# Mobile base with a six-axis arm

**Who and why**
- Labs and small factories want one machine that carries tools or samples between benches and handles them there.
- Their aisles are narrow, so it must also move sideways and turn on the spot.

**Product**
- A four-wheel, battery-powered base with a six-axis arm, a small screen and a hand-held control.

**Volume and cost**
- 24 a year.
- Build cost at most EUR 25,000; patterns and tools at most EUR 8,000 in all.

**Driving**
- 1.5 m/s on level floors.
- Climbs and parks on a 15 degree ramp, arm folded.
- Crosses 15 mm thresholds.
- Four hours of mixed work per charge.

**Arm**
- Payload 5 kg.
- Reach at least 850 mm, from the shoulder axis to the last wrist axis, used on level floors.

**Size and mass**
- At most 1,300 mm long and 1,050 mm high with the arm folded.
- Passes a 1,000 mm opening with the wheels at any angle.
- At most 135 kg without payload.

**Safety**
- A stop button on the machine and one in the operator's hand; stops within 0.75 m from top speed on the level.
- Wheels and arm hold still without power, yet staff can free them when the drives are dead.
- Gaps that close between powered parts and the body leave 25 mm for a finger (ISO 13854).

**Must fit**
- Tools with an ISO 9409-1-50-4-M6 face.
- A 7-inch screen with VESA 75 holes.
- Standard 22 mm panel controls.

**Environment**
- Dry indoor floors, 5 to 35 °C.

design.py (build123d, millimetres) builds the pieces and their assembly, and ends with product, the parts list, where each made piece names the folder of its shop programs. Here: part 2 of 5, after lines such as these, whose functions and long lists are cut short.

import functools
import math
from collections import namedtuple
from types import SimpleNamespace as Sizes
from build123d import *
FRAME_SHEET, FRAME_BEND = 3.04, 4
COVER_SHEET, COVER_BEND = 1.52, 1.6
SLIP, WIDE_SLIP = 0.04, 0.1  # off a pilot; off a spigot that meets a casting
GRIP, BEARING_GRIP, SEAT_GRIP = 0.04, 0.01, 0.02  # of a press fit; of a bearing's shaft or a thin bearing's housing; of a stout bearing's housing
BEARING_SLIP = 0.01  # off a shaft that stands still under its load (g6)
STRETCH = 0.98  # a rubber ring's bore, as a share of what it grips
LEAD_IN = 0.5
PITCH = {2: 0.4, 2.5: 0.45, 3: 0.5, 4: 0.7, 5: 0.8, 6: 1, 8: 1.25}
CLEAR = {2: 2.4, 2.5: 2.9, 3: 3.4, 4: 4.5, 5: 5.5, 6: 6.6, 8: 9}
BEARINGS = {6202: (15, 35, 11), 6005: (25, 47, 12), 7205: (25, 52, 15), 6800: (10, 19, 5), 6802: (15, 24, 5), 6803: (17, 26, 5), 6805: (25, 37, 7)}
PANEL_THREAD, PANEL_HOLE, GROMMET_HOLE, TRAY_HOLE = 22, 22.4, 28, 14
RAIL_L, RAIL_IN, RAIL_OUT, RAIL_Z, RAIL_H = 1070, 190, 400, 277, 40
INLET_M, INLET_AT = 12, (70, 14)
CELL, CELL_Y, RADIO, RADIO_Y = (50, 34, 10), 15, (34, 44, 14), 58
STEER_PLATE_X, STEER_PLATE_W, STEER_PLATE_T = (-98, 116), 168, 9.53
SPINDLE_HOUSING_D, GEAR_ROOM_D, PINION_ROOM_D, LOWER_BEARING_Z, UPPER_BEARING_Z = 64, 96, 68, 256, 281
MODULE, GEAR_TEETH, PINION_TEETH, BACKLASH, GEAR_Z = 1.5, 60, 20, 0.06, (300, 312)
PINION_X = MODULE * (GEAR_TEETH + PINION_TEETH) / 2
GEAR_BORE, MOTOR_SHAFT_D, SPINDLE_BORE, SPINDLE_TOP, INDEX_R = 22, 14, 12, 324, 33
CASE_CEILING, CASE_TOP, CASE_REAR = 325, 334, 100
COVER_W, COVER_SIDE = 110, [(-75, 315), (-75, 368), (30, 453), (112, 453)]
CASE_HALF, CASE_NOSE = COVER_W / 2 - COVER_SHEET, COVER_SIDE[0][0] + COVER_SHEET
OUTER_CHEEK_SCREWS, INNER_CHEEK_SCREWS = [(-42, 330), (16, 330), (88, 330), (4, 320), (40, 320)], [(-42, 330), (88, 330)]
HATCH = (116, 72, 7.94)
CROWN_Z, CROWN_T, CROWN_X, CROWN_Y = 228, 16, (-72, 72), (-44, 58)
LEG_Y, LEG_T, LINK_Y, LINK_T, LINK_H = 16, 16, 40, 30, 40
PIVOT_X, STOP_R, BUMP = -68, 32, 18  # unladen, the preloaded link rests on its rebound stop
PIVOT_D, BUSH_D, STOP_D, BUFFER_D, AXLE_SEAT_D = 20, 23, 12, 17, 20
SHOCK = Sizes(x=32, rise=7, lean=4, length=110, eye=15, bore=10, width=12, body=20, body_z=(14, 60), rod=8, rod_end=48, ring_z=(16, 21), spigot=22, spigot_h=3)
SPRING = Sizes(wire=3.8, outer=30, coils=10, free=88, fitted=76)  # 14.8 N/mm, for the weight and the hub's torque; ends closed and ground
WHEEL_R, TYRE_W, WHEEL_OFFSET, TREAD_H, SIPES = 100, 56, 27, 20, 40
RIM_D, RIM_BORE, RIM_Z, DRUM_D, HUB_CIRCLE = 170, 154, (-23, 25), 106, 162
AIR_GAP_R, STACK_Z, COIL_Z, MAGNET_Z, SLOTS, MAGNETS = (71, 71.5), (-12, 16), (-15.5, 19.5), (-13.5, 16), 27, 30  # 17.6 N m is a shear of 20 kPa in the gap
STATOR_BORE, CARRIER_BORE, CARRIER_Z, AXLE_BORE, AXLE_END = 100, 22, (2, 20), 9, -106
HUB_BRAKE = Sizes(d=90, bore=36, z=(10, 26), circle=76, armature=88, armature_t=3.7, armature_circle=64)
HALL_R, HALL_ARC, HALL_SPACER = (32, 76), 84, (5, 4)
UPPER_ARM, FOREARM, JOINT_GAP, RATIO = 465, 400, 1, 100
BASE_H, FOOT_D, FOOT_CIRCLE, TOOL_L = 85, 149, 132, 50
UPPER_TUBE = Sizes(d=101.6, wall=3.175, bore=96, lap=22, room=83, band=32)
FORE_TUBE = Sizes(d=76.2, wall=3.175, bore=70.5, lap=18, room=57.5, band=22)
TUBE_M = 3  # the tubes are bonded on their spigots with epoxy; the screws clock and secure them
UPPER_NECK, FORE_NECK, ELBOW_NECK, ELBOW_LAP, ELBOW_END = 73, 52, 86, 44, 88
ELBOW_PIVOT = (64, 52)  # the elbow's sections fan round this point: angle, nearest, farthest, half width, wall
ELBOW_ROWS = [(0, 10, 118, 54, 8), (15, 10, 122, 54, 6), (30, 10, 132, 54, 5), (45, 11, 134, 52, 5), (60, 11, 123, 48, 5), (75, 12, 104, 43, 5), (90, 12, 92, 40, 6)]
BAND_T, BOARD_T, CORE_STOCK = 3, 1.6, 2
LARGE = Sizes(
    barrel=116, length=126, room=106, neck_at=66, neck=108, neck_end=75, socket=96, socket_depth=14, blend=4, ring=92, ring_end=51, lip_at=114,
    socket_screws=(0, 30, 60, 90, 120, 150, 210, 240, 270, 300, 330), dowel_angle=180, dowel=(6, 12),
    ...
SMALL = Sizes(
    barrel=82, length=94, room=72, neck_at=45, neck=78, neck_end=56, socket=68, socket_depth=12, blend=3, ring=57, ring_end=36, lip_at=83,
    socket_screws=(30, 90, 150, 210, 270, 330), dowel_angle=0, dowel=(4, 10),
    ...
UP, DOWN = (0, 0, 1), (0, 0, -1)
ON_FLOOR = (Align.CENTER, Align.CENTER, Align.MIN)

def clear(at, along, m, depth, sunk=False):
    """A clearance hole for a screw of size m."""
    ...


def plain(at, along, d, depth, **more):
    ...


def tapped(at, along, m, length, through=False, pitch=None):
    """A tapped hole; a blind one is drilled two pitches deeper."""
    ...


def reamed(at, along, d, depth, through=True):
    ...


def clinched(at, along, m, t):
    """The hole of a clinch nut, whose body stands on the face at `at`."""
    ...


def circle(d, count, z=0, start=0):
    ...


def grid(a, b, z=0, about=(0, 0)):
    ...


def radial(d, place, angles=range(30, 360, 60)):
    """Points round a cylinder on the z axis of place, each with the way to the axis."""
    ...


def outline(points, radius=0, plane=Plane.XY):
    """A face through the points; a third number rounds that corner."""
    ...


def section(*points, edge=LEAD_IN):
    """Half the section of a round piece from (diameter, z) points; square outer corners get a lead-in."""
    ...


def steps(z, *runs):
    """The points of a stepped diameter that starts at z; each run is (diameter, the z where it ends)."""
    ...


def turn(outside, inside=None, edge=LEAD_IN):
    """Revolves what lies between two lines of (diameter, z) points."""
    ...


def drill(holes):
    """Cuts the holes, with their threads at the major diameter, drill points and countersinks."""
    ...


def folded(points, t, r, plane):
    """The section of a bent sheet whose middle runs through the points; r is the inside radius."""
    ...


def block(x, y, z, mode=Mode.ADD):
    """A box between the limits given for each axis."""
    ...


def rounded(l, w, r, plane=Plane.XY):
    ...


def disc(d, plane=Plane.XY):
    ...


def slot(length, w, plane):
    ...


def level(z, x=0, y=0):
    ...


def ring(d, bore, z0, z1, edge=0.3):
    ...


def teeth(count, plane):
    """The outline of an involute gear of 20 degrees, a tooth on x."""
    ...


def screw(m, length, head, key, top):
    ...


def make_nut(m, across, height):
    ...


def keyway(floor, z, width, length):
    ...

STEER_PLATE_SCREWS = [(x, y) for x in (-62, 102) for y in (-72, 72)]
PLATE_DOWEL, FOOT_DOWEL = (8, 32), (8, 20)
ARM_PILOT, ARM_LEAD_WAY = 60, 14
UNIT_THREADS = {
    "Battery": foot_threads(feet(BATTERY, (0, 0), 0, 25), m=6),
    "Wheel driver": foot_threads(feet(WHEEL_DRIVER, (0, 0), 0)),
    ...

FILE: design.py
def make_pendant_socket():
    """With its angled plug, whose lead leaves upward."""
    with BuildPart() as part:
        turn(steps(-18, (PANEL_THREAD, 0)), edge=0)
        extrude(rounded(50, 34, 4), 3)
        extrude(outline([(-17, -20), (17, -20), (17, 4), (9, 18), (-9, 18), (-17, 4)], 2, level(3)), 16)
    return part.part


def make_keypad():
    with BuildPart() as part:
        extrude(rounded(46, 76, 3), 2)
        with BuildSketch(level(2)):
            with GridLocations(14, 14, 3, 5):
                Circle(4.5)
        extrude(amount=2.5)
    return part.part


def make_antenna():
    """A hinged whip, leaning forward and outward."""
    with BuildPart() as part:
        turn(steps(-9, (6, 0), (13, 8)), edge=0)
        with Locations(Pos(0, 0, 12) * Rot(0, 0, 137) * Rot(0, 18, 0)):
            Sphere(7.5)
            Cone(6, 3, 190, align=ON_FLOOR)
    return part.part


def make_pendant_radio():
    with BuildPart() as part:
        extrude(rounded(*RADIO[:2], 2), RADIO[2])
    return part.part


def make_pendant_cell():
    with BuildPart() as part:
        extrude(rounded(*CELL[:2], 2), CELL[2])
    return part.part


def make_pendant_inlet():
    """A magnet holds the charging lead's plug on it, and lets go as the pendant is picked up."""
    with BuildPart() as part:
        turn(steps(-8, (INLET_M, 0), (INLET_M + 4, 3)))
    return part.part


def make_panel_nut():
    return make_nut(PANEL_THREAD, 26, 5)


def make_cable_cleat():
    with BuildPart() as part:
        extrude(rounded(54, 20, 2), 26)
        drill([plain((-27, 0, 17), (1, 0, 0), 12.5, 54)] + UNIT_THREADS["Cable cleat"])
    return part.part


# ==== Steering unit

STEER_PLATE_Z = RAIL_Z - STEER_PLATE_T
CASE_SCREWS = [(-60, 0), (86, -36), (86, 36)]
SPINDLE_CIRCLE = 48
SPINDLE_HOUSING_SCREWS, SPINDLE_SCREWS = circle(80, 4, start=45), circle(SPINDLE_CIRCLE, 4, start=45)
HOUSING_FLANGE_T, SPINDLE_FLANGE_T, SPINDLE_PILOT = 7, 7, 20
CROWN_TOP = CROWN_Z + CROWN_T
BEARINGS_TOP = UPPER_BEARING_Z + BEARINGS[7205][2]
GEAR_HUB_TOP, GEAR_KEY_Z, PINION_KEY_Z = GEAR_Z[1] + 2, 304, 312
GEAR_KEY, SHAFT_KEY, AXLE_KEY, CARRIER_KEY = (6, 14), (5, 20), (6, 20), (6, 14)
SPINDLE_DOWEL, LEG_DOWEL = (6, 16), (6, 20)  # they fix the wheel's heading
PINION_Z = (GEAR_Z[0] - 1, GEAR_Z[1] + 1, GEAR_Z[1] + 11)


def steering_plate_holes():
    t = STEER_PLATE_T
    return dict(rail=[tapped((x, y, RAIL_Z), DOWN, 6, t, True) for x, y in STEER_PLATE_SCREWS],
                housing=[tapped(p + (0, 0, RAIL_Z), DOWN, 5, t, True) for p in SPINDLE_HOUSING_SCREWS],
                case=[tapped((x, y, RAIL_Z), DOWN, 6, t, True) for x, y in CASE_SCREWS])


def make_steering_plate():
    with BuildPart() as part:
        extrude(rounded(STEER_PLATE_X[1] - STEER_PLATE_X[0], STEER_PLATE_W, 8, level(STEER_PLATE_Z, sum(STEER_PLATE_X) / 2)), STEER_PLATE_T)
        extrude(disc(SPINDLE_HOUSING_D, level(STEER_PLATE_Z)), STEER_PLATE_T, mode=Mode.SUBTRACT)
        drill(sum(steering_plate_holes().values(), []))
    return part.part


def spindle_housing_holes():
    return [clear(p + (0, 0, RAIL_Z + HOUSING_FLANGE_T), DOWN, 5, HOUSING_FLANGE_T) for p in SPINDLE_HOUSING_SCREWS]


def make_spindle_housing():
    """Two angular contact bearings, back to back; the flange centres the gear case."""
    _, seat, width = BEARINGS[7205]
    with BuildPart() as part:
        turn(steps(LOWER_BEARING_Z, (SPINDLE_HOUSING_D - SLIP, RAIL_Z), (GEAR_ROOM_D - SLIP, RAIL_Z + HOUSING_FLANGE_T), (SPINDLE_HOUSING_D, BEARINGS_TOP)),
             steps(LOWER_BEARING_Z, (seat - SEAT_GRIP, LOWER_BEARING_Z + width), (45, UPPER_BEARING_Z), (seat - SEAT_GRIP, BEARINGS_TOP)))
        drill(spindle_housing_holes())
    return part.part


def spindle_holes():
    top = CROWN_TOP + SPINDLE_FLANGE_T
    return dict(screws=[clear(p + (0, 0, top), DOWN, 6, SPINDLE_FLANGE_T) for p in SPINDLE_SCREWS], dowel=[reamed((SPINDLE_CIRCLE / 2, 0, top), DOWN, SPINDLE_DOWEL[0], SPINDLE_FLANGE_T)])


def make_spindle():
    """Hollow for the slip ring's lead to the wheel; its top is threaded M20 x 1."""
    with BuildPart() as part:
        turn(steps(CROWN_TOP - 4, (SPINDLE_PILOT - SLIP, CROWN_TOP), (62, CROWN_TOP + SPINDLE_FLANGE_T), (31, LOWER_BEARING_Z), (BEARINGS[7205][0] + BEARING_GRIP, BEARINGS_TOP - 0.5),
                   (GEAR_BORE - SLIP, GEAR_HUB_TOP - 2), (18.4, GEAR_HUB_TOP), (20, SPINDLE_TOP)), steps(CROWN_TOP - 4, (SPINDLE_BORE, SPINDLE_TOP)))
        keyway(GEAR_BORE / 2 - 3.5, GEAR_KEY_Z, *GEAR_KEY)
        drill(sum(spindle_holes().values(), []))
    return part.part


def make_bearing_spacer():
    """As long as the housing's shoulder, so that the lock nut draws the paired bearings to their preload."""
    return ring(31, BEARINGS[7205][0] + 0.2, LOWER_BEARING_Z + BEARINGS[7205][2], UPPER_BEARING_Z, LEAD_IN)


def gear_holes():
    """The index hole that the home sensor finds."""
    return [plain((-INDEX_R, 0, GEAR_Z[1]), DOWN, 12, GEAR_Z[1] - GEAR_Z[0])]


def gear_blank():
    return steps(BEARINGS_TOP, (32, GEAR_Z[0]), (MODULE * (GEAR_TEETH + 2), GEAR_Z[1]), (32, GEAR_HUB_TOP)), steps(BEARINGS_TOP, (GEAR_BORE, GEAR_HUB_TOP))


def pinion_blank():
    return steps(PINION_Z[0], (MODULE * (PINION_TEETH + 2), PINION_Z[1]), (26, PINION_Z[2])), steps(PINION_Z[0], (MOTOR_SHAFT_D, PINION_Z[2]))


GEAR_KEYWAY, PINION_KEYWAY = (6, GEAR_BORE / 2 + 2.8), (5, MOTOR_SHAFT_D / 2 + 2.3)


def toothed(blank, count, way, holes):
    z0, z1 = blank[0][0][1], blank[0][-1][1]
    with BuildPart() as part:
        turn(*blank)
        extrude(teeth(count, level(z0)), z1 - z0, dir=UP, mode=Mode.INTERSECT)
        block((0, way[1]), (-way[0] / 2, way[0] / 2), (z0, z1), Mode.SUBTRACT)
        drill(holes)
    return part.part


def make_steering_gear():
    return toothed(gear_blank(), GEAR_TEETH, GEAR_KEYWAY, gear_holes())


def pinion_holes():
    return [tapped((0, 13, PINION_Z[2] - 5), (0, -1, 0), 4, 7, True)]


def make_pinion():
    return toothed(pinion_blank(), PINION_TEETH, PINION_KEYWAY, pinion_holes())


def make_lock_nut():
    """GUK, M20 x 1, nylon insert"""
    with BuildPart() as part:
        turn(steps(0, (32, 5), (27, 7.4)), steps(0, (20, 7.4)))
        with PolarLocations(16, 4):
            Box(4, 4, 12, mode=Mode.SUBTRACT)
    return part.part


MOTOR_PILOT, MOTOR_SCREWS, SLIP_RING_HOLE, SLIP_RING_SCREWS, COUPLING = 40, circle(52, 4, start=45), 22, circle(41, 3), (8, 8)
CASE_PLAN = [(CASE_NOSE, -32, 3), (-54, -32, 10), (-54, -CASE_HALF, 3), (CASE_REAR, -CASE_HALF, 3), (CASE_REAR, CASE_HALF, 3), (-54, CASE_HALF, 3), (-54, 32, 10), (CASE_NOSE, 32, 3)]
NOSE_SCREWS, GREASE_PORTS = [(y, 330) for y in (-20, 20)], [(y, 294) for y in (-20, 20)]


def gear_case_holes():
    roof = CASE_TOP - CASE_CEILING
    return dict(
        plate=[clear((x, y, CASE_TOP), DOWN, 6, CASE_TOP - RAIL_Z) for x, y in CASE_SCREWS],
        motor=[clear(p + (PINION_X, 0, CASE_CEILING), UP, 5, roof) for p in MOTOR_SCREWS],
        top=[tapped(p + (0, 0, CASE_TOP), DOWN, 3, roof, True) for p in SLIP_RING_SCREWS] + [tapped((-INDEX_R, 0, CASE_TOP), DOWN, 8, roof, True, 1)],
        sides=[tapped((x, side * CASE_HALF, z), (0, -side, 0), 4, 8, z < CASE_CEILING and abs(x) < 15) for side in (-1, 1) for x, z in OUTER_CHEEK_SCREWS]
        + [tapped((CASE_NOSE, y, z), (1, 0, 0), 4, 8) for y, z in NOSE_SCREWS],
        grease=[tapped((CASE_NOSE, y, z), (1, 0, 0), 6, 10)._replace(depth=33) for y, z in GREASE_PORTS])


def gear_room():
    with BuildSketch(level(RAIL_Z)) as room:
        Circle(GEAR_ROOM_D / 2)
        with Locations((PINION_X, 0)):
            Circle(PINION_ROOM_D / 2)
        fillet(room.vertices().filter_by(lambda v: abs(v.Y) > 1), 6)
    return room.sketch.face()


def make_gear_case():
    with BuildPart() as part:
        extrude(outline(CASE_PLAN, plane=level(RAIL_Z)), CASE_TOP - RAIL_Z, dir=UP)
        extrude(gear_room(), CASE_CEILING - RAIL_Z, dir=UP, mode=Mode.SUBTRACT)
        drill([plain((x, 0, CASE_TOP), DOWN, d, CASE_TOP - CASE_CEILING) for x, d in ((0, SLIP_RING_HOLE), (PINION_X, MOTOR_PILOT))] + sum(gear_case_holes().values(), []))
    return part.part


GEARMOTOR_THREADS = [tapped(p, UP, 5, 9) for p in MOTOR_SCREWS]


def make_gearmotor():
    """Planetary head, servo and encoder; the flange is z = 0."""
    with BuildPart() as part:
        turn(steps(-3, (MOTOR_PILOT - SLIP, 0), (60, 47), (52, 53), (57, 96), (46, 112)), [(MOTOR_SHAFT_D + 0.06, -3), (MOTOR_SHAFT_D + 0.06, 30), (0, 30), (0, 112)], 1)
        block((24, 36), (-9, 9), (66, 84))
        drill(GEARMOTOR_THREADS)
    return part.part


def make_gearmotor_shaft():
    with BuildPart() as part:
        turn(steps(-35, (MOTOR_SHAFT_D - 0.02, 29.9)))
        keyway(MOTOR_SHAFT_D / 2 - 3, PINION_KEY_Z - CASE_TOP, *SHAFT_KEY)
    return part.part


def slip_ring_holes():
    return [clear(p + (0, 0, 3), DOWN, 3, 3) for p in SLIP_RING_SCREWS]


def make_slip_ring():
    with BuildPart() as part:
        turn(steps(-4, (SLIP_RING_HOLE - 0.3, 0), (48, 3), (32, 50)), [(16.1, -4), (16.1, 44), (0, 44), (0, 50)])
        drill(slip_ring_holes())
    return part.part


def make_slip_ring_rotor():
    with BuildPart() as part:
        turn(steps(SPINDLE_TOP - CASE_TOP - COUPLING[1], (COUPLING[0], SPINDLE_TOP - CASE_TOP + 0.5), (16, 43.9)))
    return part.part


def make_slip_ring_coupling():
    """Takes the rotor round with the spindle, and seals the spindle's bore."""
    return ring(SPINDLE_BORE + 0.3, COUPLING[0] - 0.2, SPINDLE_TOP - COUPLING[1], SPINDLE_TOP)


def make_home_sensor():
    return ring(8, 0, 0, 42)


def cover_slope():
    """The outer face of the cover's slope, about its middle: x runs uphill."""
    low, high = (Vector(x, 0, z) for x, z in COVER_SIDE[1:3])
    return Plane((low + high) / 2, x_dir=high - low, z_dir=(high - low).cross(Vector(0, 1, 0)))


HATCH_SCREWS = grid(HATCH[0] - 14, HATCH[1] - 14)


def cover_holes():
    face = cover_slope()
    return dict(nose=[clear((COVER_SIDE[0][0], y, z), (1, 0, 0), 4, COVER_SHEET) for y, z in NOSE_SCREWS],
                nuts=[clinched(face.from_local_coords(p - (0, 0, COVER_SHEET)), face.z_dir, 3, COVER_SHEET) for p in HATCH_SCREWS])


def make_cover_wrap():
    t, face = COVER_SHEET / 2, cover_slope().offset(-COVER_SHEET / 2)
    front, top = COVER_SIDE[0][0] + t, COVER_SIDE[2][1] - t
    rise = face.x_dir.Z / face.x_dir.X
    line = [(front, COVER_SIDE[0][1]), (front, face.origin.Z + (front - face.origin.X) * rise), (face.origin.X + (top - face.origin.Z) / rise, top), (COVER_SIDE[3][0], top)]
    with BuildPart() as part:
        extrude(folded(line, COVER_SHEET, COVER_BEND, Plane.XZ), CASE_HALF, both=True)
        extrude(rounded(HATCH[0] - 30, HATCH[1] - 20, 5, cover_slope()), -COVER_SHEET, mode=Mode.SUBTRACT)
        drill(sum(cover_holes().values(), []))
    return part.part


def cheek(screws):
    """Drawn flat: y is the height."""
    (x0, z0), (x1, _), r = COVER_SIDE[0], COVER_SIDE[3], COVER_BEND + COVER_SHEET
    with BuildPart() as part:
        extrude(outline([COVER_SIDE[0], (*COVER_SIDE[1], r), (*COVER_SIDE[2], r), COVER_SIDE[3], (x1, z0 + 14), (x1 - 12, z0)]), COVER_SHEET / 2, both=True)
        drill([clear((x, z, COVER_SHEET / 2), DOWN, 4, COVER_SHEET) for x, z in screws])
    return part.part


def make_outer_cheek():
    return cheek(OUTER_CHEEK_SCREWS)


def make_inner_cheek():
    return cheek(INNER_CHEEK_SCREWS)


def hatch_holes():
    return [clear(p + (0, 0, HATCH[2]), DOWN, 3, HATCH[2]) for p in HATCH_SCREWS]


def make_hatch():
    with BuildPart() as part:
        extrude(rounded(*HATCH[:2], 5), HATCH[2])
        drill(hatch_holes())
    return part.part


# ==== Fork. Crown, leg and link are alike on both faces, so that one set serves left and right.

LEG_SCREW_X, LEG_DOWEL_X, LEG_SLOT_L = (-61, 42, 61), (-44, 51.5), 8
SHOCK_NOTCH = [(4, 138, 6), (11, 150, 8), (39, 150, 8), (46, 138, 6)]  # the shock's nut rises into it
LEG_OUTLINE = [(CROWN_X[0], CROWN_Z, 0), (-80, 170, 60), (PIVOT_X - 21, 80, 16), (-21, 80, 10), (-21, 138, 10), *SHOCK_NOTCH, (112, 138, 10), (122, 116, 6), (140, 116, 6), (140, 160, 30), (104, 212, 30), (CROWN_X[1], CROWN_Z, 0)]
LEG_WINDOWS = [[(-54, 160), (6, 160), (6, 213), (-30, 213), (-52, 198)], [(42, 158), (104, 158), (96, 194), (42, 194)]]
WINDOW_R, LINK_X = 8, (PIVOT_X - LINK_H / 2, 62)
STOP_PIN = Vector(PIVOT_X, WHEEL_R) + Vector(STOP_R, 0).rotate(Axis.Z, BUMP / 2)
SHOCK_TOP = Vector(SHOCK.x, WHEEL_R + SHOCK.rise) + Vector(0, SHOCK.length).rotate(Axis.Z, SHOCK.lean)
SHOCK_BUMPED = SHOCK_TOP - Vector(PIVOT_X, WHEEL_R) - Vector(SHOCK.x - PIVOT_X, SHOCK.rise).rotate(Axis.Z, BUMP)
SHOCK_SWING = BUMP + SHOCK.lean + math.degrees(math.atan2(SHOCK_BUMPED.X, SHOCK_BUMPED.Y))
EYE_POCKET = (32, SHOCK.width + 0.4, 23)


def crown_holes():
    """About the middle of its thickness."""
    t = CROWN_T / 2
    return dict(spindle=[tapped(p + (0, 0, t), DOWN, 6, CROWN_T, True) for p in SPINDLE_SCREWS],
                leg=[clear((x, LEG_Y, t), DOWN, 6, CROWN_T) for x in LEG_SCREW_X],
                dowels=[reamed((LEG_DOWEL_X[1], LEG_Y, t), DOWN, LEG_DOWEL[0], CROWN_T), reamed((SPINDLE_CIRCLE / 2, 0, t), DOWN, SPINDLE_DOWEL[0], CROWN_T)])


def crown_slot():
    """One dowel places the leg; the other only clocks it, in a slot that points at the first"""
    return slot(LEG_SLOT_L, LEG_DOWEL[0] + SLIP, level(-CROWN_T / 2, LEG_DOWEL_X[0], LEG_Y))


def crown_plan():
    (x0, x1), (y0, y1) = CROWN_X, CROWN_Y
    return outline([(x0, y0 + 14), (x0 + 30, y0), (x1 - 30, y0), (x1, y0 + 14), (x1, y1), (0, y1), (x0, LEG_Y + 14)], 6, level(-CROWN_T / 2))


def make_crown():
    with BuildPart() as part:
        extrude(crown_plan(), CROWN_T, dir=UP)
        extrude(crown_slot(), CROWN_T, dir=UP, mode=Mode.SUBTRACT)
        drill([plain((0, 0, CROWN_T / 2), DOWN, SPINDLE_PILOT, CROWN_T)] + sum(crown_holes().values(), []))
    return part.part


def leg_holes():
    """Drawn flat: y is the height."""
    t = LEG_T / 2
    return dict(face=[plain((PIVOT_X, WHEEL_R, t), DOWN, PIVOT_D, LEG_T, ream=True), plain(STOP_PIN + (0, 0, t), DOWN, STOP_D, LEG_T, ream=True), tapped(SHOCK_TOP + (0, 0, t), DOWN, 6, LEG_T, True)],
                top=[tapped((h.at.X, CROWN_Z, 0), (0, -1, 0), 6, 16) for h in crown_holes()["leg"]] + [reamed((x, CROWN_Z, 0), (0, -1, 0), LEG_DOWEL[0], LEG_DOWEL[1] / 2 + 2, False) for x in LEG_DOWEL_X])


def make_leg():
    with BuildPart() as part:
        extrude(outline(LEG_OUTLINE), LEG_T / 2, both=True)
        for window in LEG_WINDOWS:
            extrude(outline(window, WINDOW_R), LEG_T / 2, both=True, mode=Mode.SUBTRACT)
        drill(sum(leg_holes().values(), []))
    return part.part


AXLE_KEYWAY = (AXLE_KEY[0], AXLE_SEAT_D / 2 + 2.8)


def link_holes():
    """Drawn flat, about the axle."""
    return [plain((x, y, LINK_T / 2), DOWN, d, LINK_T, ream=True) for x, y, d in ((PIVOT_X, 0, BUSH_D), (0, 0, AXLE_SEAT_D), (SHOCK.x, SHOCK.rise, SHOCK.bore))]


def eye_pocket():
    return slot(*EYE_POCKET[:2], Plane((SHOCK.x + 1.5, LINK_H / 2, 0), x_dir=(1, 0, 0), z_dir=(0, 1, 0)))


def link_plan():
    r = LINK_H / 2
    return outline([(LINK_X[0], -r, r - 0.5), (34, -r, 30), (LINK_X[1], -8, 8), (LINK_X[1], 6, 8), (SHOCK.x + 4, r, 12), (LINK_X[0], r, r - 0.5)], plane=level(-LINK_T / 2))


def stop_slot():
    """The stop pin's way about the pivot: its ends limit the swing."""
    with BuildSketch(level(-LINK_T / 2)) as way:
        SlotArc(CenterArc((PIVOT_X, 0), STOP_R, 0.5 - BUMP / 2, BUMP - 1, mode=Mode.PRIVATE), BUFFER_D + 0.6)
    return way.sketch.face()


def make_link():
    with BuildPart() as part:
        extrude(link_plan(), LINK_T, dir=UP)
        extrude(stop_slot(), LINK_T, dir=UP, mode=Mode.SUBTRACT)
        extrude(eye_pocket(), EYE_POCKET[2], dir=(0, -1, 0), mode=Mode.SUBTRACT)
        drill(link_holes())
        block((0, AXLE_KEYWAY[1]), (-AXLE_KEYWAY[0] / 2, AXLE_KEYWAY[0] / 2), (-LINK_T / 2, LINK_T / 2), Mode.SUBTRACT)
    return part.part


LINK_GAP = LINK_Y - LINK_T / 2 - LEG_Y - LEG_T / 2
PIVOT_L, PIN_HEAD, PIVOT_CAP_FLOOR = LINK_T + 2 * LINK_GAP + 0.1, 2, 7


def pivot_pin_blank():
    """Goes through the leg from the wheel's side; the leg's inboard face is z = 0."""
    return steps(-LEG_T - PIN_HEAD, (26, -LEG_T), (PIVOT_D + GRIP, -1), (PIVOT_D - 0.05, PIVOT_L))


def pivot_pin_holes():
    return [tapped((0, 0, PIVOT_L), DOWN, 8, 16)]


def make_pivot_pin():
    with BuildPart() as part:
        turn(pivot_pin_blank())
        drill(pivot_pin_holes())
    return part.part


def make_pivot_cap():
    """Keeps the link on its pin; its screw is sunk in it."""
    with BuildPart() as part:
        turn(steps(0, (32, 16)), steps(0, (CLEAR[8], PIVOT_CAP_FLOOR), (15, 16)))
    return part.part


def make_pivot_bush():
    with BuildPart() as part:
        turn(steps(-12, (BUSH_D + GRIP, 0), (30, LINK_GAP - 0.05)), steps(-12, (PIVOT_D, LINK_GAP - 0.05)), 0.3)
    return part.part


def make_stop_pin():
    with BuildPart() as part:
        turn(steps(-LEG_T - PIN_HEAD, (STOP_D + 4, -LEG_T), (STOP_D - SLIP, LINK_T)))
    return part.part


def make_stop_buffer():
    return ring(BUFFER_D, STOP_D - 0.4, 0, 26)


def shock_eye(z, neck):
    """An eye of the shock absorber on its neck, which runs to the height neck."""
    with BuildPart() as part:
        extrude(disc(SHOCK.eye, Plane.XZ.shift_origin((0, 0, z))), SHOCK.width / 2, both=True)
        block((-SHOCK.width / 2, SHOCK.width / 2), (-SHOCK.width / 2, SHOCK.width / 2), sorted((z, neck)))
        drill([plain((0, SHOCK.width / 2, z), (0, -1, 0), SHOCK.bore, SHOCK.width)])
    return part.part


def make_shock_body():
    low, high = SHOCK.body_z
    with BuildPart() as part:
        turn(steps(low, (SHOCK.body, high)), [(0, low), (0, low + 1.5), *steps(low + 1.5, (SHOCK.rod + SLIP, high))], 0.3)
        add(shock_eye(0, low))
    return part.part


def make_shock_rod():
    seat = SHOCK.ring_z[1] + SPRING.fitted
    with BuildPart() as part:
        turn(steps(SHOCK.rod_end, (SHOCK.rod, seat - SHOCK.spigot_h), (SHOCK.spigot, seat), (SPRING.outer, seat + 3)), edge=0.3)
        add(shock_eye(SHOCK.length, seat + 3))
    return part.part


def make_preload_ring():
    """Its spigot and the one on the rod's seat centre the spring."""
    low, seat = SHOCK.ring_z
    with BuildPart() as part:
        turn(steps(low, (SPRING.outer, seat), (SHOCK.spigot, seat + SHOCK.spigot_h)), steps(low, (SHOCK.body, seat + SHOCK.spigot_h)), 0.3)
    return part.part


SHOCK_BOLT_THREAD = 13


def make_shock_bolt():
    """ISO 7379 shoulder screw"""
    return screw(8, LINK_T + SHOCK_BOLT_THREAD, [(8, -LINK_T), *steps(-LINK_T, (SHOCK.bore - SLIP, 0), (16, 6.3)), (14.6, 7)], 5, 7)


SHOCK_SLEEVE_L = LINK_GAP + (LINK_T + SHOCK.width) / 2 + 0.1


def make_shock_sleeve():
    """Stands on the leg's face and carries the upper eye."""
    with BuildPart() as part:
        turn(steps(0, (16, SHOCK_SLEEVE_L - SHOCK.width - 0.2), (SHOCK.bore - SLIP, SHOCK_SLEEVE_L)), steps(0, (CLEAR[6], SHOCK_SLEEVE_L)), 0.3)
    return part.part


def make_spring():
    """The room that the coil fills as fitted"""
    return ring(SPRING.outer, SPRING.outer - 2 * SPRING.wire, 0, SPRING.fitted, 0)


# ==== Hub motor

LINK_FACE, SUPPORT_WASHER = -WHEEL_OFFSET - LINK_Y + LINK_T / 2, (28, 2)
AXLE_KEY_Z, CARRIER_KEY_Z, OUTER_BEARING_Z, INNER_BEARING_Z, HUB_COVER_FACE = LINK_FACE - LINK_T / 2 + 1, sum(CARRIER_Z) / 2, 30, -22, RIM_Z[0] - 3
AXLE_COLLAR, AXLE_LEAD, AXLE_PLUG, AXLE_SEAL, WHEEL_LEAD = 30, (7.5, -4), (12, 10, 8), (35, 5), 7
COVER_BOSS_FACE = INNER_BEARING_Z - AXLE_SEAL[1] - 3


def axle_holes():
    """One lets out the three phases, the other the lead to Hall board and brake."""
    return [plain((side * AXLE_COLLAR / 2, 0, AXLE_LEAD[1]), (-side, 0, 0), AXLE_LEAD[0], AXLE_COLLAR / 2 - 2) for side in (-1, 1)]

def make_axle():
    """Its inboard end is threaded M16 x 1.5, for 60 N m on the nut; its shoulder bears on the link through a hardened washer. The wheel's bearings slide onto it, up to their shoulders."""
    link_end, end, (seat, _, width) = LINK_FACE - LINK_T, OUTER_BEARING_Z + BEARINGS[6202][2], BEARINGS[6005]
    with BuildPart() as part:
        turn(steps(AXLE_END, (16, link_end - 1), (13.7, link_end + 2), (AXLE_SEAT_D - SLIP, LINK_FACE + SUPPORT_WASHER[1]), (seat - 0.05, INNER_BEARING_Z - 1), (seat - BEARING_SLIP, INNER_BEARING_Z + width),
                   (AXLE_COLLAR, CARRIER_Z[0]), (CARRIER_BORE - SLIP, CARRIER_Z[1]), (19, OUTER_BEARING_Z), (BEARINGS[6202][0] - BEARING_SLIP, end)), steps(AXLE_END, (AXLE_BORE, end)))
        keyway(AXLE_SEAT_D / 2 - 3.5, AXLE_KEY_Z, *AXLE_KEY)
        keyway(CARRIER_BORE / 2 - 3.5, CARRIER_KEY_Z, *CARRIER_KEY)
        drill(axle_holes())
    return part.part


def make_axle_plug():
    """Seals the axle's bore round the lead, which leaves it straight: washer and nut slide along the lead and over the plug."""
    d, length, stub = AXLE_PLUG
    with BuildPart() as part:
        turn(steps(AXLE_END - length, (d, AXLE_END), (AXLE_BORE - 0.1, AXLE_END + stub)), steps(AXLE_END - length, (WHEEL_LEAD, AXLE_END + stub)), 0.3)
    return part.part


def make_axle_grommet():
    with BuildPart() as part:
        turn(steps(-6, (AXLE_LEAD[0] + 0.2, 0), (9, 1)), steps(-6, (5.5, 1)), 0.3)
    return part.part


CARRIER_KEYWAY = (CARRIER_KEY[0], CARRIER_BORE / 2 + 2.8)
CARRIER_WEB, CARRIER_WINDOW = HUB_BRAKE.z[0] - CARRIER_Z[0], (56, 14)


def carrier_holes():
    return dict(windows=[plain(p, UP, CARRIER_WINDOW[1], CARRIER_WEB) for p in circle(CARRIER_WINDOW[0], 6, CARRIER_Z[0], 30)],
                brake=[clear(p, UP, 4, CARRIER_WEB) for p in circle(HUB_BRAKE.circle, 3, CARRIER_Z[0], 60)])


def make_stator_carrier():
    """Its hub centres the brake."""
    rim = STACK_Z[0] - 2
    with BuildPart() as part:
        turn(steps(rim, (STATOR_BORE + 3, STACK_Z[0]), (STATOR_BORE - SLIP, HUB_BRAKE.z[0]), (HUB_BRAKE.bore - SLIP, CARRIER_Z[1])), steps(rim, (STATOR_BORE - 7, CARRIER_Z[0]), (CARRIER_BORE, CARRIER_Z[1])))
        block((0, CARRIER_KEYWAY[1]), (-CARRIER_KEYWAY[0] / 2, CARRIER_KEYWAY[0] / 2), CARRIER_Z, Mode.SUBTRACT)
        drill(sum(carrier_holes().values(), []))
    return part.part


def wound_teeth(count, tooth, coil, stack, turns):
    """Teeth and coils round z: tooth and coil are (inner radius, outer radius, width)."""
    for (r0, r1, w), (z0, z1) in ((tooth, stack), (coil, turns)):
        with PolarLocations((r0 + r1) / 2, count):
            with Locations((0, 0, z0)):
                Box(r1 - r0, w, z1 - z0, align=ON_FLOOR)


HALL_SCREWS = [Vector(STATOR_BORE / 2 + 4.5, 0).rotate(Axis.Z, teeth * 360 / SLOTS) for teeth in (-2, 2)]
STATOR_THREADS = [tapped(p + (0, 0, STACK_Z[0]), UP, 3, 8) for p in HALL_SCREWS]


def make_hub_stator():
    """Two threads in its yoke time the Hall board to the teeth."""
    yoke = STATOR_BORE / 2 + 7
    with BuildPart() as part:
        turn(steps(STACK_Z[0], (2 * yoke, STACK_Z[1])), steps(STACK_Z[0], (STATOR_BORE, STACK_Z[1])), 0)
        wound_teeth(SLOTS, (yoke - 1, AIR_GAP_R[0], 8), (yoke + 0.5, AIR_GAP_R[0] - 3, 12.5), STACK_Z, COIL_Z)
        drill(STATOR_THREADS)
    return part.part


def make_magnet_ring():
    """The magnets stand out over the stack toward the Hall board."""
    with BuildPart() as part:
        turn(steps(MAGNET_Z[0], (RIM_BORE - SLIP, MAGNET_Z[1])), steps(MAGNET_Z[0], (RIM_BORE - 6, MAGNET_Z[1])))
        with PolarLocations(AIR_GAP_R[1] + 1.5, MAGNETS):
            with Locations((0, 0, MAGNET_Z[0])):
                Box(3, 13, MAGNET_Z[1] - MAGNET_Z[0], align=ON_FLOOR)
    return part.part


def hall_outline():
    with BuildSketch() as board:
        Circle(HALL_R[1])
        Circle(HALL_R[0], mode=Mode.SUBTRACT)
        add(outline([(0, 0), *((Vector(120, 0).rotate(Axis.Z, a).X, Vector(120, 0).rotate(Axis.Z, a).Y) for a in (-HALL_ARC / 2, HALL_ARC / 2))]), mode=Mode.INTERSECT)
    return board.sketch.face()


def make_hall_board():
    """Its parts face the stator."""
    with BuildPart() as part:
        extrude(hall_outline(), BOARD_T, dir=UP)
        drill([plain(p, UP, 3.2, BOARD_T) for p in HALL_SCREWS])
    return part.part


HUB_BRAKE_THREADS = [tapped(h.at + (0, 0, CARRIER_WEB), UP, 4, 10) for h in carrier_holes()["brake"]]


def make_hub_brake():
    """Its magnet draws the armature on; the coil's current cancels the field and frees the wheel."""
    with BuildPart() as part:
        turn(steps(HUB_BRAKE.z[0], (HUB_BRAKE.d, HUB_BRAKE.z[1])), steps(HUB_BRAKE.z[0], (HUB_BRAKE.bore, HUB_BRAKE.z[1])))
        drill(HUB_BRAKE_THREADS)
    return part.part


def armature_holes():
    return [clear(p, UP, 4, HUB_BRAKE.armature_t, True) for p in circle(HUB_BRAKE.armature_circle, 3, OUTER_BEARING_Z - HUB_BRAKE.armature_t)]


def make_hub_armature():
    """The plate and the flat spring that it rides on, released"""
    with BuildPart() as part:
        add(ring(HUB_BRAKE.armature - SLIP, 44, OUTER_BEARING_Z - HUB_BRAKE.armature_t, OUTER_BEARING_Z))
        drill(armature_holes())
    return part.part


def hub_shell_holes():
    return [tapped(p, UP, 4, 10.5) for p in circle(HUB_CIRCLE, 6, RIM_Z[0])] + [tapped(h.at + (0, 0, h.depth), UP, 4, 7.4) for h in armature_holes()]


def make_hub_shell():
    seat_end = OUTER_BEARING_Z + BEARINGS[6202][2]
    with BuildPart() as part:
        turn([*steps(RIM_Z[0], (RIM_D, RIM_Z[1]), (DRUM_D, 39)), (DRUM_D - 4, 41), (44, 41), (41, 44)],
             [*steps(RIM_Z[0], (RIM_BORE, MAGNET_Z[1]), (RIM_BORE - 4, COIL_Z[1] + 1.5), (DRUM_D - 8, OUTER_BEARING_Z - 2), (HUB_BRAKE.armature, OUTER_BEARING_Z), (BEARINGS[6202][1] - SEAT_GRIP, seat_end), (28, 42)), (0, 42), (0, 44)])
        drill(hub_shell_holes())
    return part.part


def hub_cover_holes():
    return [clear(p, UP, 4, RIM_Z[0] - HUB_COVER_FACE) for p in circle(HUB_CIRCLE, 6, HUB_COVER_FACE)]


def make_hub_cover():
    _, seat, width = BEARINGS[6005]
    with BuildPart() as part:
        turn(steps(COVER_BOSS_FACE, (AXLE_SEAL[0] + 10, HUB_COVER_FACE), (RIM_D - 1, RIM_Z[0]), (RIM_BORE - SLIP, RIM_Z[0] + 2), (seat + 8, INNER_BEARING_Z + width)),
             steps(COVER_BOSS_FACE, (AXLE_SEAL[0], INNER_BEARING_Z), (seat - SEAT_GRIP, INNER_BEARING_Z + width)))
        drill(hub_cover_holes())
    return part.part


def make_tyre():
    half, shoulder = TYRE_W / 2, WHEEL_R - TREAD_H
    tread = lambda z: shoulder + TREAD_H * math.sqrt(1 - (z / half) ** 2)
    with BuildPart() as part:
        with BuildSketch(Plane.XZ):
            with BuildLine():
                Polyline((shoulder, -half), (63, RIM_Z[1]), (64, half), (shoulder, half))
                EllipticalCenterArc((shoulder, 0), TREAD_H, half, start_angle=-90, arc_size=180)
            make_face()
            with Locations((0, RIM_Z[1])):
                Rectangle(RIM_D + WIDE_SLIP, 2 * TYRE_W, align=(Align.CENTER, Align.MAX), mode=Mode.SUBTRACT)
            with Locations(*((tread(z), z) for z in (-14, -5, 5, 14))):
                Rectangle(4, 1.8, mode=Mode.SUBTRACT)
        revolve(axis=Axis.Z)
        with PolarLocations(tread(20), SIPES):
            with Locations(Pos(0, 0, 20) * Rot(0, -36, 0), Pos(0, 0, -20) * Rot(0, 36, 0)):
                Box(3, 1.8, 9, mode=Mode.SUBTRACT)
    return part.part


# ==== Arm castings. With stock, a body is as the mould and the core leave it, with core prints of that length.

ALONG_X = Rot(0, 90, 0)
LARGE_SOCKET, SMALL_SOCKET = (Sizes(d=j.neck, end=j.neck_end, room=j.socket - 2 * CORE_STOCK, tube=None) for j in (LARGE, SMALL))
UPPER_SPIGOT, FORE_SPIGOT = (Sizes(d=tube.d, end=at + tube.lap, room=tube.room, tube=tube) for tube, at in ((UPPER_TUBE, UPPER_NECK), (FORE_TUBE, FORE_NECK)))


def revolved(points, place=Location()):
    """A solid of (diameter, z) points, set at place."""
    return place * Solid.revolve(section((0, points[0][1]), *points, (0, points[-1][1]), edge=0), 360, Axis.Z)


def housing_outside(j, neck, stock=0):
    with BuildPart() as part:
        add(Rot(0, 0, 180) * revolved(steps(-stock, (j.barrel, j.length + stock))))
        add(revolved(steps(0, (neck.d, neck.end + stock)), Pos(0, 0, j.neck_at) * ALONG_X))
        fillet(part.edges().filter_by(lambda e: e.geom_type not in (GeomType.CIRCLE, GeomType.LINE)), j.blend)
    return part.part


def housing_room(j, neck, prints=0):
    mouth, waist, lip = (d - 2 * CORE_STOCK for d in (j.reducer, j.ring, j.cap_bore))
    wide, r, wall = neck.d - 12, j.barrel / 2, j.neck_end - j.socket_depth - CORE_STOCK
    barrel = [(0, -prints), (mouth / 2, -prints), (mouth / 2, j.seat_depth - CORE_STOCK, 1.5), (waist / 2, j.seat_depth - CORE_STOCK), (waist / 2, j.ring_end), (j.room / 2, j.ring_end, 2),
              (j.room / 2, j.lip_at - 3, 4), (lip / 2, j.lip_at), (lip / 2, j.length + prints), (0, j.length + prints)]
    way = [(wide, 0), (wide, r - 6), (neck.room, r + 4), (neck.room, neck.end + prints)] if neck.tube else steps(0, (neck.room, neck.end + prints))
    with BuildPart() as part:
        add(revolved(way, Pos(0, 0, j.neck_at) * ALONG_X))
        block((-1, wall + 4), (-r, r), (-r, j.ring_end + 2), Mode.SUBTRACT)
        add(Pos(0, 0, j.neck_at) * ALONG_X * Solid.revolve(outline([(0, wall), (neck.room / 2, wall, 2.5), (neck.room / 2, wall + 4), (0, wall + 4)], plane=Plane.XZ), 360, Axis.Z))
        add(Rot(0, 0, 180) * Solid.revolve(outline(barrel, plane=Plane.XZ), 360, Axis.Z))
    return part.part


def round_socket(j, d, mouth, angles):
    return radial(d, mouth * Pos(0, 0, -j.socket_depth / 2 + 0.5), angles)


def socket_holes(j, mouth):
    """The countersunk holes round the socket that takes an output flange; mouth has z pointing out of it."""
    return [clear(at, way, 4, (j.neck - j.socket) / 2 + 1, True) for at, way in round_socket(j, j.neck, mouth, j.socket_screws)]


def socket_dowel_holes(j, mouth):
    """One dowel stands in the socket's wall; the output flange's slot slides over it, so that the joint goes together one way only"""
    return [reamed(at, way, j.dowel[0], (j.neck - j.socket) / 2 + 1) for at, way in round_socket(j, j.neck, mouth, [j.dowel_angle])]


def cut_socket(j, mouth):
    add(revolved([(j.socket, -j.socket_depth), (j.socket, -LEAD_IN), (j.socket + 2 * LEAD_IN, 0)], mouth), mode=Mode.SUBTRACT)
    drill(socket_holes(j, mouth) + socket_dowel_holes(j, mouth))


def spigot_holes(tube, tip):
    return [tapped(at, way, TUBE_M, (tube.bore - tube.room) / 2 + 1, True) for at, way in radial(tube.bore - WIDE_SLIP, tip * Pos(0, 0, -tube.lap / 2))]


def cut_spigot(tube, tip, lap):
    d = tube.bore - WIDE_SLIP
    add(tip * Solid.revolve(section((d, -lap), (d + 30, -lap), (d + 30, 0), (d - 2 * LEAD_IN, 0), (d, -LEAD_IN), edge=0), 360, Axis.Z), mode=Mode.SUBTRACT)
    drill(spigot_holes(tube, tip))


def neck_tip(j, neck):
    return Pos(neck.end, 0, j.neck_at) * ALONG_X


def housing_holes(j):
    return dict(reducer=[tapped(p, UP, j.reducer_m, j.reducer_z[0] + j.reducer_screw - j.seat_depth + 1.5 * PITCH[j.reducer_m]) for p in circle(j.reducer_circle, j.reducer_count, j.seat_depth, 180 / j.reducer_count)],
                cap=[tapped(p, DOWN, j.cap_m, j.cap_screw - j.cap_h / 2 + 1.2) for p in circle(j.cap_circle, 3, j.length, 60)])


CAP_SPIGOT = 5


def housing(j, neck):
    """The ring that the motor case passes and the lip round the board are bored right through."""
    with BuildPart() as part:
        add(housing_outside(j, neck))
        add(housing_room(j, neck), mode=Mode.SUBTRACT)
        add(revolved([(j.reducer + 2 * LEAD_IN, 0), *steps(LEAD_IN, (j.reducer, j.seat_depth), (j.ring, j.ring_end + 1))]), mode=Mode.SUBTRACT)
        add(revolved([(j.cap_bore, j.lip_at - 3), (j.cap_bore, j.length - LEAD_IN), (j.cap_bore + 2 * LEAD_IN, j.length)]), mode=Mode.SUBTRACT)
        if neck.tube:
            cut_spigot(neck.tube, neck_tip(j, neck), neck.tube.lap)
        else:
            cut_socket(j, neck_tip(j, neck))
        drill(sum(housing_holes(j).values(), []))
    return part.part


def make_shoulder_housing():
    return housing(LARGE, LARGE_SOCKET)


def make_upper_arm_housing():
    return housing(LARGE, UPPER_SPIGOT)


def make_forearm_housing():
    return housing(SMALL, FORE_SPIGOT)


def make_wrist_housing():
    return housing(SMALL, SMALL_SOCKET)


ELBOW_MOUTH, ELBOW_TIP = Pos(0, 0, ELBOW_END), Pos(ELBOW_NECK + ELBOW_LAP, 0, 0) * ALONG_X


def elbow_body(hollow, beyond=0):
    """The elbow's outside, or its room: the socket opens along z, the neck along x."""
    sections = []
    for angle, near, far, half, wall in ELBOW_ROWS:
        way, wall = Vector(-1, 0, 0).rotate(Axis.Y, -angle), wall * hollow
        plane = Plane(Vector(ELBOW_PIVOT[0], 0, ELBOW_PIVOT[1]) + way * (near + far) / 2, x_dir=way, z_dir=way.cross(Vector(0, 1, 0)))
        long, short = (far - near) / 2 - wall, half - wall
        sections.append(Wire.make_circle(short, plane) if long == short else Wire.make_ellipse(long, short, plane))
    mouth, neck = LARGE.neck - 2 * ELBOW_ROWS[0][4] * hollow, 2 * (ELBOW_ROWS[-1][3] - ELBOW_ROWS[-1][4] * hollow)
    end = FORE_TUBE.room if hollow else FORE_TUBE.d
    with BuildPart() as part:
        add(Solid.make_loft(sections))
        add(Rot(0, 0, 180) * revolved(steps(ELBOW_PIVOT[1], (mouth, ELBOW_END + beyond))))
        add(revolved([(neck, ELBOW_PIVOT[0]), (end, ELBOW_NECK - 4), (end, ELBOW_NECK + ELBOW_LAP + beyond)], ALONG_X))
    return part.part


def make_elbow():
    with BuildPart() as part:
        add(elbow_body(False))
        add(elbow_body(True), mode=Mode.SUBTRACT)
        cut_socket(LARGE, ELBOW_MOUTH)
        cut_spigot(FORE_TUBE, ELBOW_TIP, ELBOW_LAP)
    return part.part


# ==== Arm: turned links

UPPER_TUBE_L, FORE_TUBE_L = UPPER_ARM - 2 * UPPER_NECK, FOREARM - ELBOW_NECK - FORE_NECK


def first_lap(tube):
    return ELBOW_LAP if tube is FORE_TUBE else tube.lap


def tube_holes(tube, length):
    """Sunk 0.1 deeper than on a flat face, so that no head stands out of the round."""
    return [clear(at, way, TUBE_M, tube.wall + 1, True) for z in (first_lap(tube) - tube.lap / 2, length - tube.lap / 2) for at, way in radial(tube.d - 0.2, Pos(0, 0, z))]


def arm_tube(tube, length):
    with BuildPart() as part:
        turn(steps(0, (tube.d, length)), steps(0, (tube.bore, first_lap(tube) + 1), (tube.d - 2 * tube.wall, length - tube.lap - 1), (tube.bore, length)))
        drill(tube_holes(tube, length))
    return part.part


def make_upper_tube():
    return arm_tube(UPPER_TUBE, UPPER_TUBE_L)


def make_fore_tube():
    return arm_tube(FORE_TUBE, FORE_TUBE_L)


FOOT_T = 12


def arm_base_holes():
    return dict(foot=[clear(p, DOWN, 8, FOOT_T) for p in circle(FOOT_CIRCLE, 4, FOOT_T, 45)], socket=socket_holes(LARGE, Pos(0, 0, BASE_H)),
                dowels=[reamed((FOOT_CIRCLE / 2, 0, FOOT_T), DOWN, FOOT_DOWEL[0], FOOT_T), *socket_dowel_holes(LARGE, Pos(0, 0, BASE_H))])


def make_arm_base():
    """Foot: four M8 and a dowel on 132"""
    with BuildPart() as part:
        turn(steps(-4, (ARM_PILOT - SLIP, 0), (FOOT_D, FOOT_T), (LARGE.neck, BASE_H)), steps(-4, (44, 10), (LARGE.socket - 6, BASE_H - LARGE.socket_depth), (LARGE.socket, BASE_H)))
        drill(sum(arm_base_holes().values(), []))
    return part.part


TOOL_FACE, TOOL_PLUG_Z, TOOL_PLUG_M = -JOINT_GAP - TOOL_L, -26, 12


def tool_flange_holes():
    return dict(face=[tapped(p, UP, 6, 9) for p in circle(50, 4, TOOL_FACE, 45)] + [plain((25, 0, TOOL_FACE), UP, 6, 9, through=False, ream=True)],
                socket=socket_holes(SMALL, Pos(0, 0, -JOINT_GAP)) + socket_dowel_holes(SMALL, Pos(0, 0, -JOINT_GAP)),
                plug=[tapped((-SMALL.neck / 2, 0, TOOL_PLUG_Z), (1, 0, 0), TOOL_PLUG_M, 9.5, True, 1)])


def make_tool_flange():
    """Face: ISO 9409-1-50-4-M6; the pilot's floor closes the arm."""
    pilot, floor = TOOL_FACE + 6, TOOL_FACE + 16
    with BuildPart() as part:
        turn([(0, pilot), (31.5, pilot), (31.5, TOOL_FACE), (63, TOOL_FACE), (63, TOOL_FACE + 7), (SMALL.neck - 4, TOOL_FACE + 7), (SMALL.neck, TOOL_FACE + 11), (SMALL.neck, -JOINT_GAP)],
             [(0, floor), *steps(floor, (SMALL.socket - 6, -JOINT_GAP - SMALL.socket_depth), (SMALL.socket, -JOINT_GAP))])
        drill(sum(tool_flange_holes().values(), []))
    return part.part


def make_tool_plug():
    with BuildPart() as part:
        turn(steps(-8, (TOOL_PLUG_M, 0), (TOOL_PLUG_M + 3, 7)))
    return part.part


BRACKET_X, BRACKET_W, BRACKET_HOOK = (-76, 60), 50, (34, 18)


def bracket_holes():
    face = TOOL_FACE - FRAME_SHEET
    return dict(flange=[clear(p, UP, 6, FRAME_SHEET) for p in circle(50, 4, face, 45)],
                spare=[plain((0, 0, face), UP, 24, FRAME_SHEET)] + [clear((x, y, face), UP, 5, FRAME_SHEET) for x in (-58, -44, 32, 44) for y in (-14, 0, 14)])


def make_tool_bracket():
    """The hooked carrier on the tool flange."""
    z = TOOL_FACE - FRAME_SHEET / 2
    with BuildPart() as part:
        extrude(folded([(BRACKET_X[0], z - BRACKET_HOOK[0]), (BRACKET_X[0], z), (BRACKET_X[1], z), (BRACKET_X[1], z - BRACKET_HOOK[1])], FRAME_SHEET, FRAME_BEND, Plane.XZ), BRACKET_W / 2, both=True)
        drill(sum(bracket_holes().values(), []))
    return part.part


def band(over, width):
    """Is stretched over a ring of screws; it has its free size."""
    bore = round(2 * STRETCH * over) / 2
    return ring(bore + 2 * BAND_T, bore, 0, width, 0)


def make_large_band():
    return band(LARGE.neck, LARGE.socket_depth - 1)


def make_small_band():
    return band(SMALL.neck, SMALL.socket_depth - 0.5)


def make_upper_band():
    return band(UPPER_TUBE.d, UPPER_TUBE.band)


def make_fore_band():
    return band(FORE_TUBE.d, FORE_TUBE.band)


# ==== Arm: the inside of a joint, in two sizes

# The reducers have the outlines of the hat-type units SHG-25 and SHG-14; the faces that bolt to them get flange sealant
MOTOR_LEAD, WRIST_LEAD = 90, 220  # where these sockets stand on a board, in degrees from the neck, as do tube_lead and brake_lead
RELEASE_LEAD = 28  # where the brake release cores pass a board
POWER_PLUG, CAN_PLUG = -5, 7  # a large board's chain has two sockets, so far to either side
OUTPUT_BOSS, WAVE_Z = 2, 3  # where the output flange ends in the reducer, and the wave generator begins
CASE_PILOT, SHIELD_T, PILOT_PLAY = 2, 3, 0.02
LEDGE, DOWEL_SUNK = 1.5, 0.2  # the ledge that the cable tube is pressed onto is so wide and so thick; a socket's dowel ends so far under its face
RING_T, READ_CHIP_T = 5, 0.9  # of the encoder rings, and of the chip on the board that reads a ring's face across the joint's read_gap


def reducer_holes(j):
    return [clear(p, UP, j.reducer_m, j.reducer_z[1] - j.reducer_z[0]) for p in circle(j.reducer_circle, j.reducer_count, j.reducer_z[0], 180 / j.reducer_count)]


def make_flexspline(j):
    """The fixed part of the reducer: outer race and hat-shaped flexspline, with a recess that centres the motor."""
    z0, z1 = j.reducer_z
    brim = z1 - CASE_PILOT
    with BuildPart() as part:
        revolve(section((j.reducer - SLIP, z0), (j.reducer - SLIP, z1), (j.reducer_pilot, z1), (j.reducer_pilot, brim), (j.spline - 1.6, brim), (j.spline - 1.6, WAVE_Z), (j.spline - 0.2, WAVE_Z),
                        (j.spline - 0.2, brim - 0.8), (j.output + 0.1, brim - 0.8), (j.output + 0.1, z0), edge=0), Axis.Z)
        drill(reducer_holes(j))
    return part.part


def output_screws(j, z):
    return circle(j.output_circle, j.reducer_count, z, 180 / j.reducer_count)


def output_threads(j):
    return [tapped(p, UP, j.reducer_m, j.output_screw - j.web + 2) for p in output_screws(j, -JOINT_GAP)]


def make_circular_spline(j):
    """The output of the reducer: circular spline and inner race."""
    end = j.reducer_z[1] - CASE_PILOT - 0.9
    with BuildPart() as part:
        turn(steps(-JOINT_GAP, (j.output, end)), steps(-JOINT_GAP, (j.spline, end)), 0.3)
        drill(output_threads(j))
    return part.part


def nose_z(j):
    """The end of the motor case's nose, inside the flexspline."""
    return j.bearing_z[0] - 1 - j.case_seal[1]


def make_wave_generator(j):
    end = nose_z(j) - 1
    with BuildPart() as part:
        turn(steps(WAVE_Z, (j.spline - 1.8, end - 3), (j.wave_bore + 6, end)), steps(WAVE_Z, (j.wave_bore, end)), 0.3)
    return part.part


def make_joint_seal(j):
    """Grips the output; its lip presses on the reducer's fixed race."""
    bore, lip = round(STRETCH * j.output, 1), j.reducer_z[0] + 0.3
    with BuildPart() as part:
        revolve(section((bore, lip - 5), (j.output + 4, lip - 5), (j.output + 4, lip - 3), (j.output + 2, lip - 2.5), (j.output + 4.4, lip), (j.output + 2.6, lip), (bore, lip - 3), edge=0), Axis.Z)
    return part.part


def output_flange_holes(j):
    rim = round_socket(j, j.socket - SLIP, Pos(0, 0, -JOINT_GAP), j.socket_screws)
    return dict(reducer=[clear(p, UP, j.reducer_m, j.web) for p in output_screws(j, -JOINT_GAP - j.web)], rim=[tapped(at, way, 4, 8.5) for at, way in rim])


def dowel_slot(j):
    """Open to the flange's face and right through its rim, it only clocks the joint: the dowel has 1 or more to spare along the axis and at its tip."""
    width, tip = j.dowel[0] + SLIP, min(j.neck / 2 - DOWEL_SUNK - j.dowel[1] - 1, j.rim / 2)
    return slot(j.neck / 2 - tip + width, width, level(-JOINT_GAP - j.socket_depth, (j.neck / 2 + tip) / 2)).rotate(Axis.Z, j.dowel_angle)


def dowel_slot_depth(j):
    return socket_dowel_holes(j, Pos(0, 0, j.socket_depth))[0].at.Z + j.dowel[0] / 2 + 1


def tube_seat(j):
    return BEARINGS[j.tube_bearing][0]


def ledge_z(j):
    return LEDGE - JOINT_GAP - j.web


def nose_seal_z(j):
    return OUTPUT_BOSS - j.nose_seal[1]


def output_flange(j):
    """Its seal runs on the rotor shaft's nose, and keeps the grease out of the hollow shaft."""
    face = -JOINT_GAP - j.socket_depth
    with BuildPart() as part:
        turn(steps(face, (j.socket - SLIP, -JOINT_GAP), (j.spline - SLIP, OUTPUT_BOSS)),
             steps(face, (j.rim, -JOINT_GAP - j.web), (tube_seat(j) - 2 * LEDGE, ledge_z(j)), (tube_seat(j), nose_seal_z(j)), (j.nose_seal[0], OUTPUT_BOSS)))
        extrude(dowel_slot(j), dowel_slot_depth(j), dir=UP, mode=Mode.SUBTRACT)
        drill(sum(output_flange_holes(j).values(), []))
    return part.part


def output_ring_z(j):
    return j.board_z + BOARD_T + READ_CHIP_T + j.read_gap


def output_ring_bore(j):
    return tube_seat(j) + 0.5


def cable_tube(j):
    """Brings the output's angle back to the board, and guards the leads. Its end stops on the flange's ledge; the encoder ring slides on it, is set on a feeler on the chip, and is bonded."""
    with BuildPart() as part:
        turn(steps(ledge_z(j), (tube_seat(j) + GRIP, nose_seal_z(j) + 1), (j.tube, output_ring_z(j) - 1), (output_ring_bore(j) - SLIP, output_ring_z(j) + RING_T), (tube_seat(j) + BEARING_GRIP, j.tube_end)),
             steps(ledge_z(j), (j.tube - 2 * j.tube_wall, j.tube_end)), 0.3)
    return part.part


def motor_case_holes(j):
    return dict(flange=[clear(h.at + (0, 0, h.depth), UP, j.reducer_m, j.seat_depth - j.reducer_z[1]) for h in reducer_holes(j)],
                end=[tapped(p, DOWN, j.post_m, 8) for p in circle(j.post_circle, 3, j.case_end, 60)])


def motor_case(j):
    """Its pilot holds the shaft within 0.01 of the reducer's axis; the seal in its nose keeps the grease from motor and brake."""
    seat, z1 = BEARINGS[j.bearing][1], j.reducer_z[1]
    with BuildPart() as part:
        turn(steps(nose_z(j), (j.nose, z1 - CASE_PILOT + 0.3), (j.reducer_pilot - PILOT_PLAY, z1), (j.reducer - WIDE_SLIP, j.seat_depth), (j.case, j.case_end)),
             steps(nose_z(j), (j.case_seal[0], j.bearing_z[0]), (seat - BEARING_GRIP, z1 + 1), (j.stator - 3, j.stack[0]), (j.stator, j.case_end)))
        drill(sum(motor_case_holes(j).values(), []))
    return part.part


def make_stator(j):
    """Twelve wound teeth in their yoke."""
    z0, z1 = j.stack
    r0, r1 = j.stator_bore / 2, j.stator / 2
    with BuildPart() as part:
        turn(steps(z0, (j.stator - SLIP, z1)), steps(z0, (j.stator - 5, z1)), 0.3)
        wound_teeth(12, (r0, r1 - 2, 0.3 * r0), (r0 + 1, r1 - 3.2, 0.5 * r0), j.stack, (z0 - j.turns + 0.5, z1 + j.turns - 0.5))
    return part.part


def make_rotor(j):
    return ring(j.stator_bore - 0.8, j.rotor_bore, j.stack[0] - 0.5, j.stack[1] + 0.5)


def motor_ring_z(j):
    return j.board_z - READ_CHIP_T - j.read_gap - RING_T


def flats_z(j):
    return j.brake_z[0] + 1


def rotor_blank(j):
    bore, _, width = BEARINGS[j.bearing]
    start, end = nose_seal_z(j) + 0.8, motor_ring_z(j) + RING_T
    return steps(start, (j.wave_bore - SLIP, WAVE_Z), (j.wave_bore + GRIP, nose_z(j) - 1), (bore + BEARING_GRIP, j.bearing_z[0] + width), (j.rotor_bore + 1.3, j.stack[0] - 0.5), (j.rotor_bore - SLIP, j.bearing_z[1]),
                 (bore + BEARING_GRIP, flats_z(j)), (j.brake_bore - SLIP, motor_ring_z(j)), (j.encoder_bore - SLIP, end)), steps(start, (j.shaft_bore, end))


def rotor_shaft(j):
    """The brake's disc floats on its two flats."""
    with BuildPart() as part:
        turn(*rotor_blank(j), 0.3)
        with BuildSketch(level(flats_z(j))):
            with GridLocations(j.brake_flats - SLIP + 4, 0, 2, 1):
                Rectangle(4, j.brake_bore)
        extrude(amount=motor_ring_z(j) - flats_z(j), mode=Mode.SUBTRACT)
    return part.part


def end_shield_holes(j):
    return dict(posts=[clear(p, DOWN, j.post_m, SHIELD_T) for p in circle(j.post_circle, 3, j.case_end + SHIELD_T, 60)],
                brake=[tapped(p, DOWN, j.brake_m, j.brake_z[0] - j.case_end + j.shield_pilot, True) for p in circle(j.brake_circle, 3, j.brake_z[0])])


def notch_floor(j):
    return j.stator / 2 - 6.5


def lead_notch(j):
    """The motor's leads lie in it, plug and all, as the end shield goes on."""
    length = j.case / 2 + j.notch - notch_floor(j)
    return slot(length, j.notch, level(j.brake_z[0], notch_floor(j) + length / 2)).rotate(Axis.Z, MOTOR_LEAD)


def end_shield(j):
    """Its bearing is preloaded by the wave washer, and then bonded; in the large one it lies within the coils' ends. The brake's screws end in it, 1.8 or more from the coils."""
    (_, seat, width), start = BEARINGS[j.bearing], j.bearing_z[1]
    runs = [(j.nose, j.case_end - j.shield_pilot), (j.stator - SLIP, j.case_end), (j.case, j.case_end + SHIELD_T), (j.brake, j.brake_z[0])]
    with BuildPart() as part:
        turn(steps(start, *(runs[:-1] if j is LARGE else runs[1:])), steps(start, (seat + SLIP, start + width + 1), (seat - 3.5, j.brake_z[0])))
        extrude(lead_notch(j), j.brake_z[0] - j.case_end + j.shield_pilot, dir=DOWN, mode=Mode.SUBTRACT)
        drill(sum(end_shield_holes(j).values(), []))
    return part.part


def make_wave_washer(j):
    """The room that it fills, pressed to half its height"""
    _, seat, width = BEARINGS[j.bearing]
    return ring(seat - 0.4, seat - 4.4, j.bearing_z[1] + width, j.bearing_z[1] + width + 1, 0)


def brake_holes(j):
    return [clear(p, DOWN, j.brake_m, j.brake_z[1] - j.brake_z[0], True) for p in circle(j.brake_circle, 3, j.brake_z[1])]


def make_brake(j):
    """Coil, armature and back plate round the friction disc."""
    z0, z1 = j.brake_z
    with BuildPart() as part:
        turn(steps(z0, (j.brake, z1)), steps(z0, (j.brake_bore + 5, z1 - 5), (j.brake_circle - 2 * j.brake_m, z1 - 2), (j.brake_bore + 5, z1)), 0.3)
        drill(brake_holes(j))
    return part.part


def make_brake_disc(j):
    """It floats 0.2 along the shaft's flats."""
    z0, z1, end = flats_z(j) + 0.1, j.brake_z[1], motor_ring_z(j) - 0.1
    with BuildPart() as part:
        turn(steps(z0, (j.brake_bore + 4, z1 - 4.9), (j.brake_circle - 2 * j.brake_m - 1, z1 - 2.1), (j.brake_bore + 4, end)), edge=0)
        with BuildSketch(level(z0)):
            Circle(j.brake_bore / 2)
            Rectangle(j.brake_flats, j.brake_bore, mode=Mode.INTERSECT)
        extrude(amount=end - z0, mode=Mode.SUBTRACT)
    return part.part
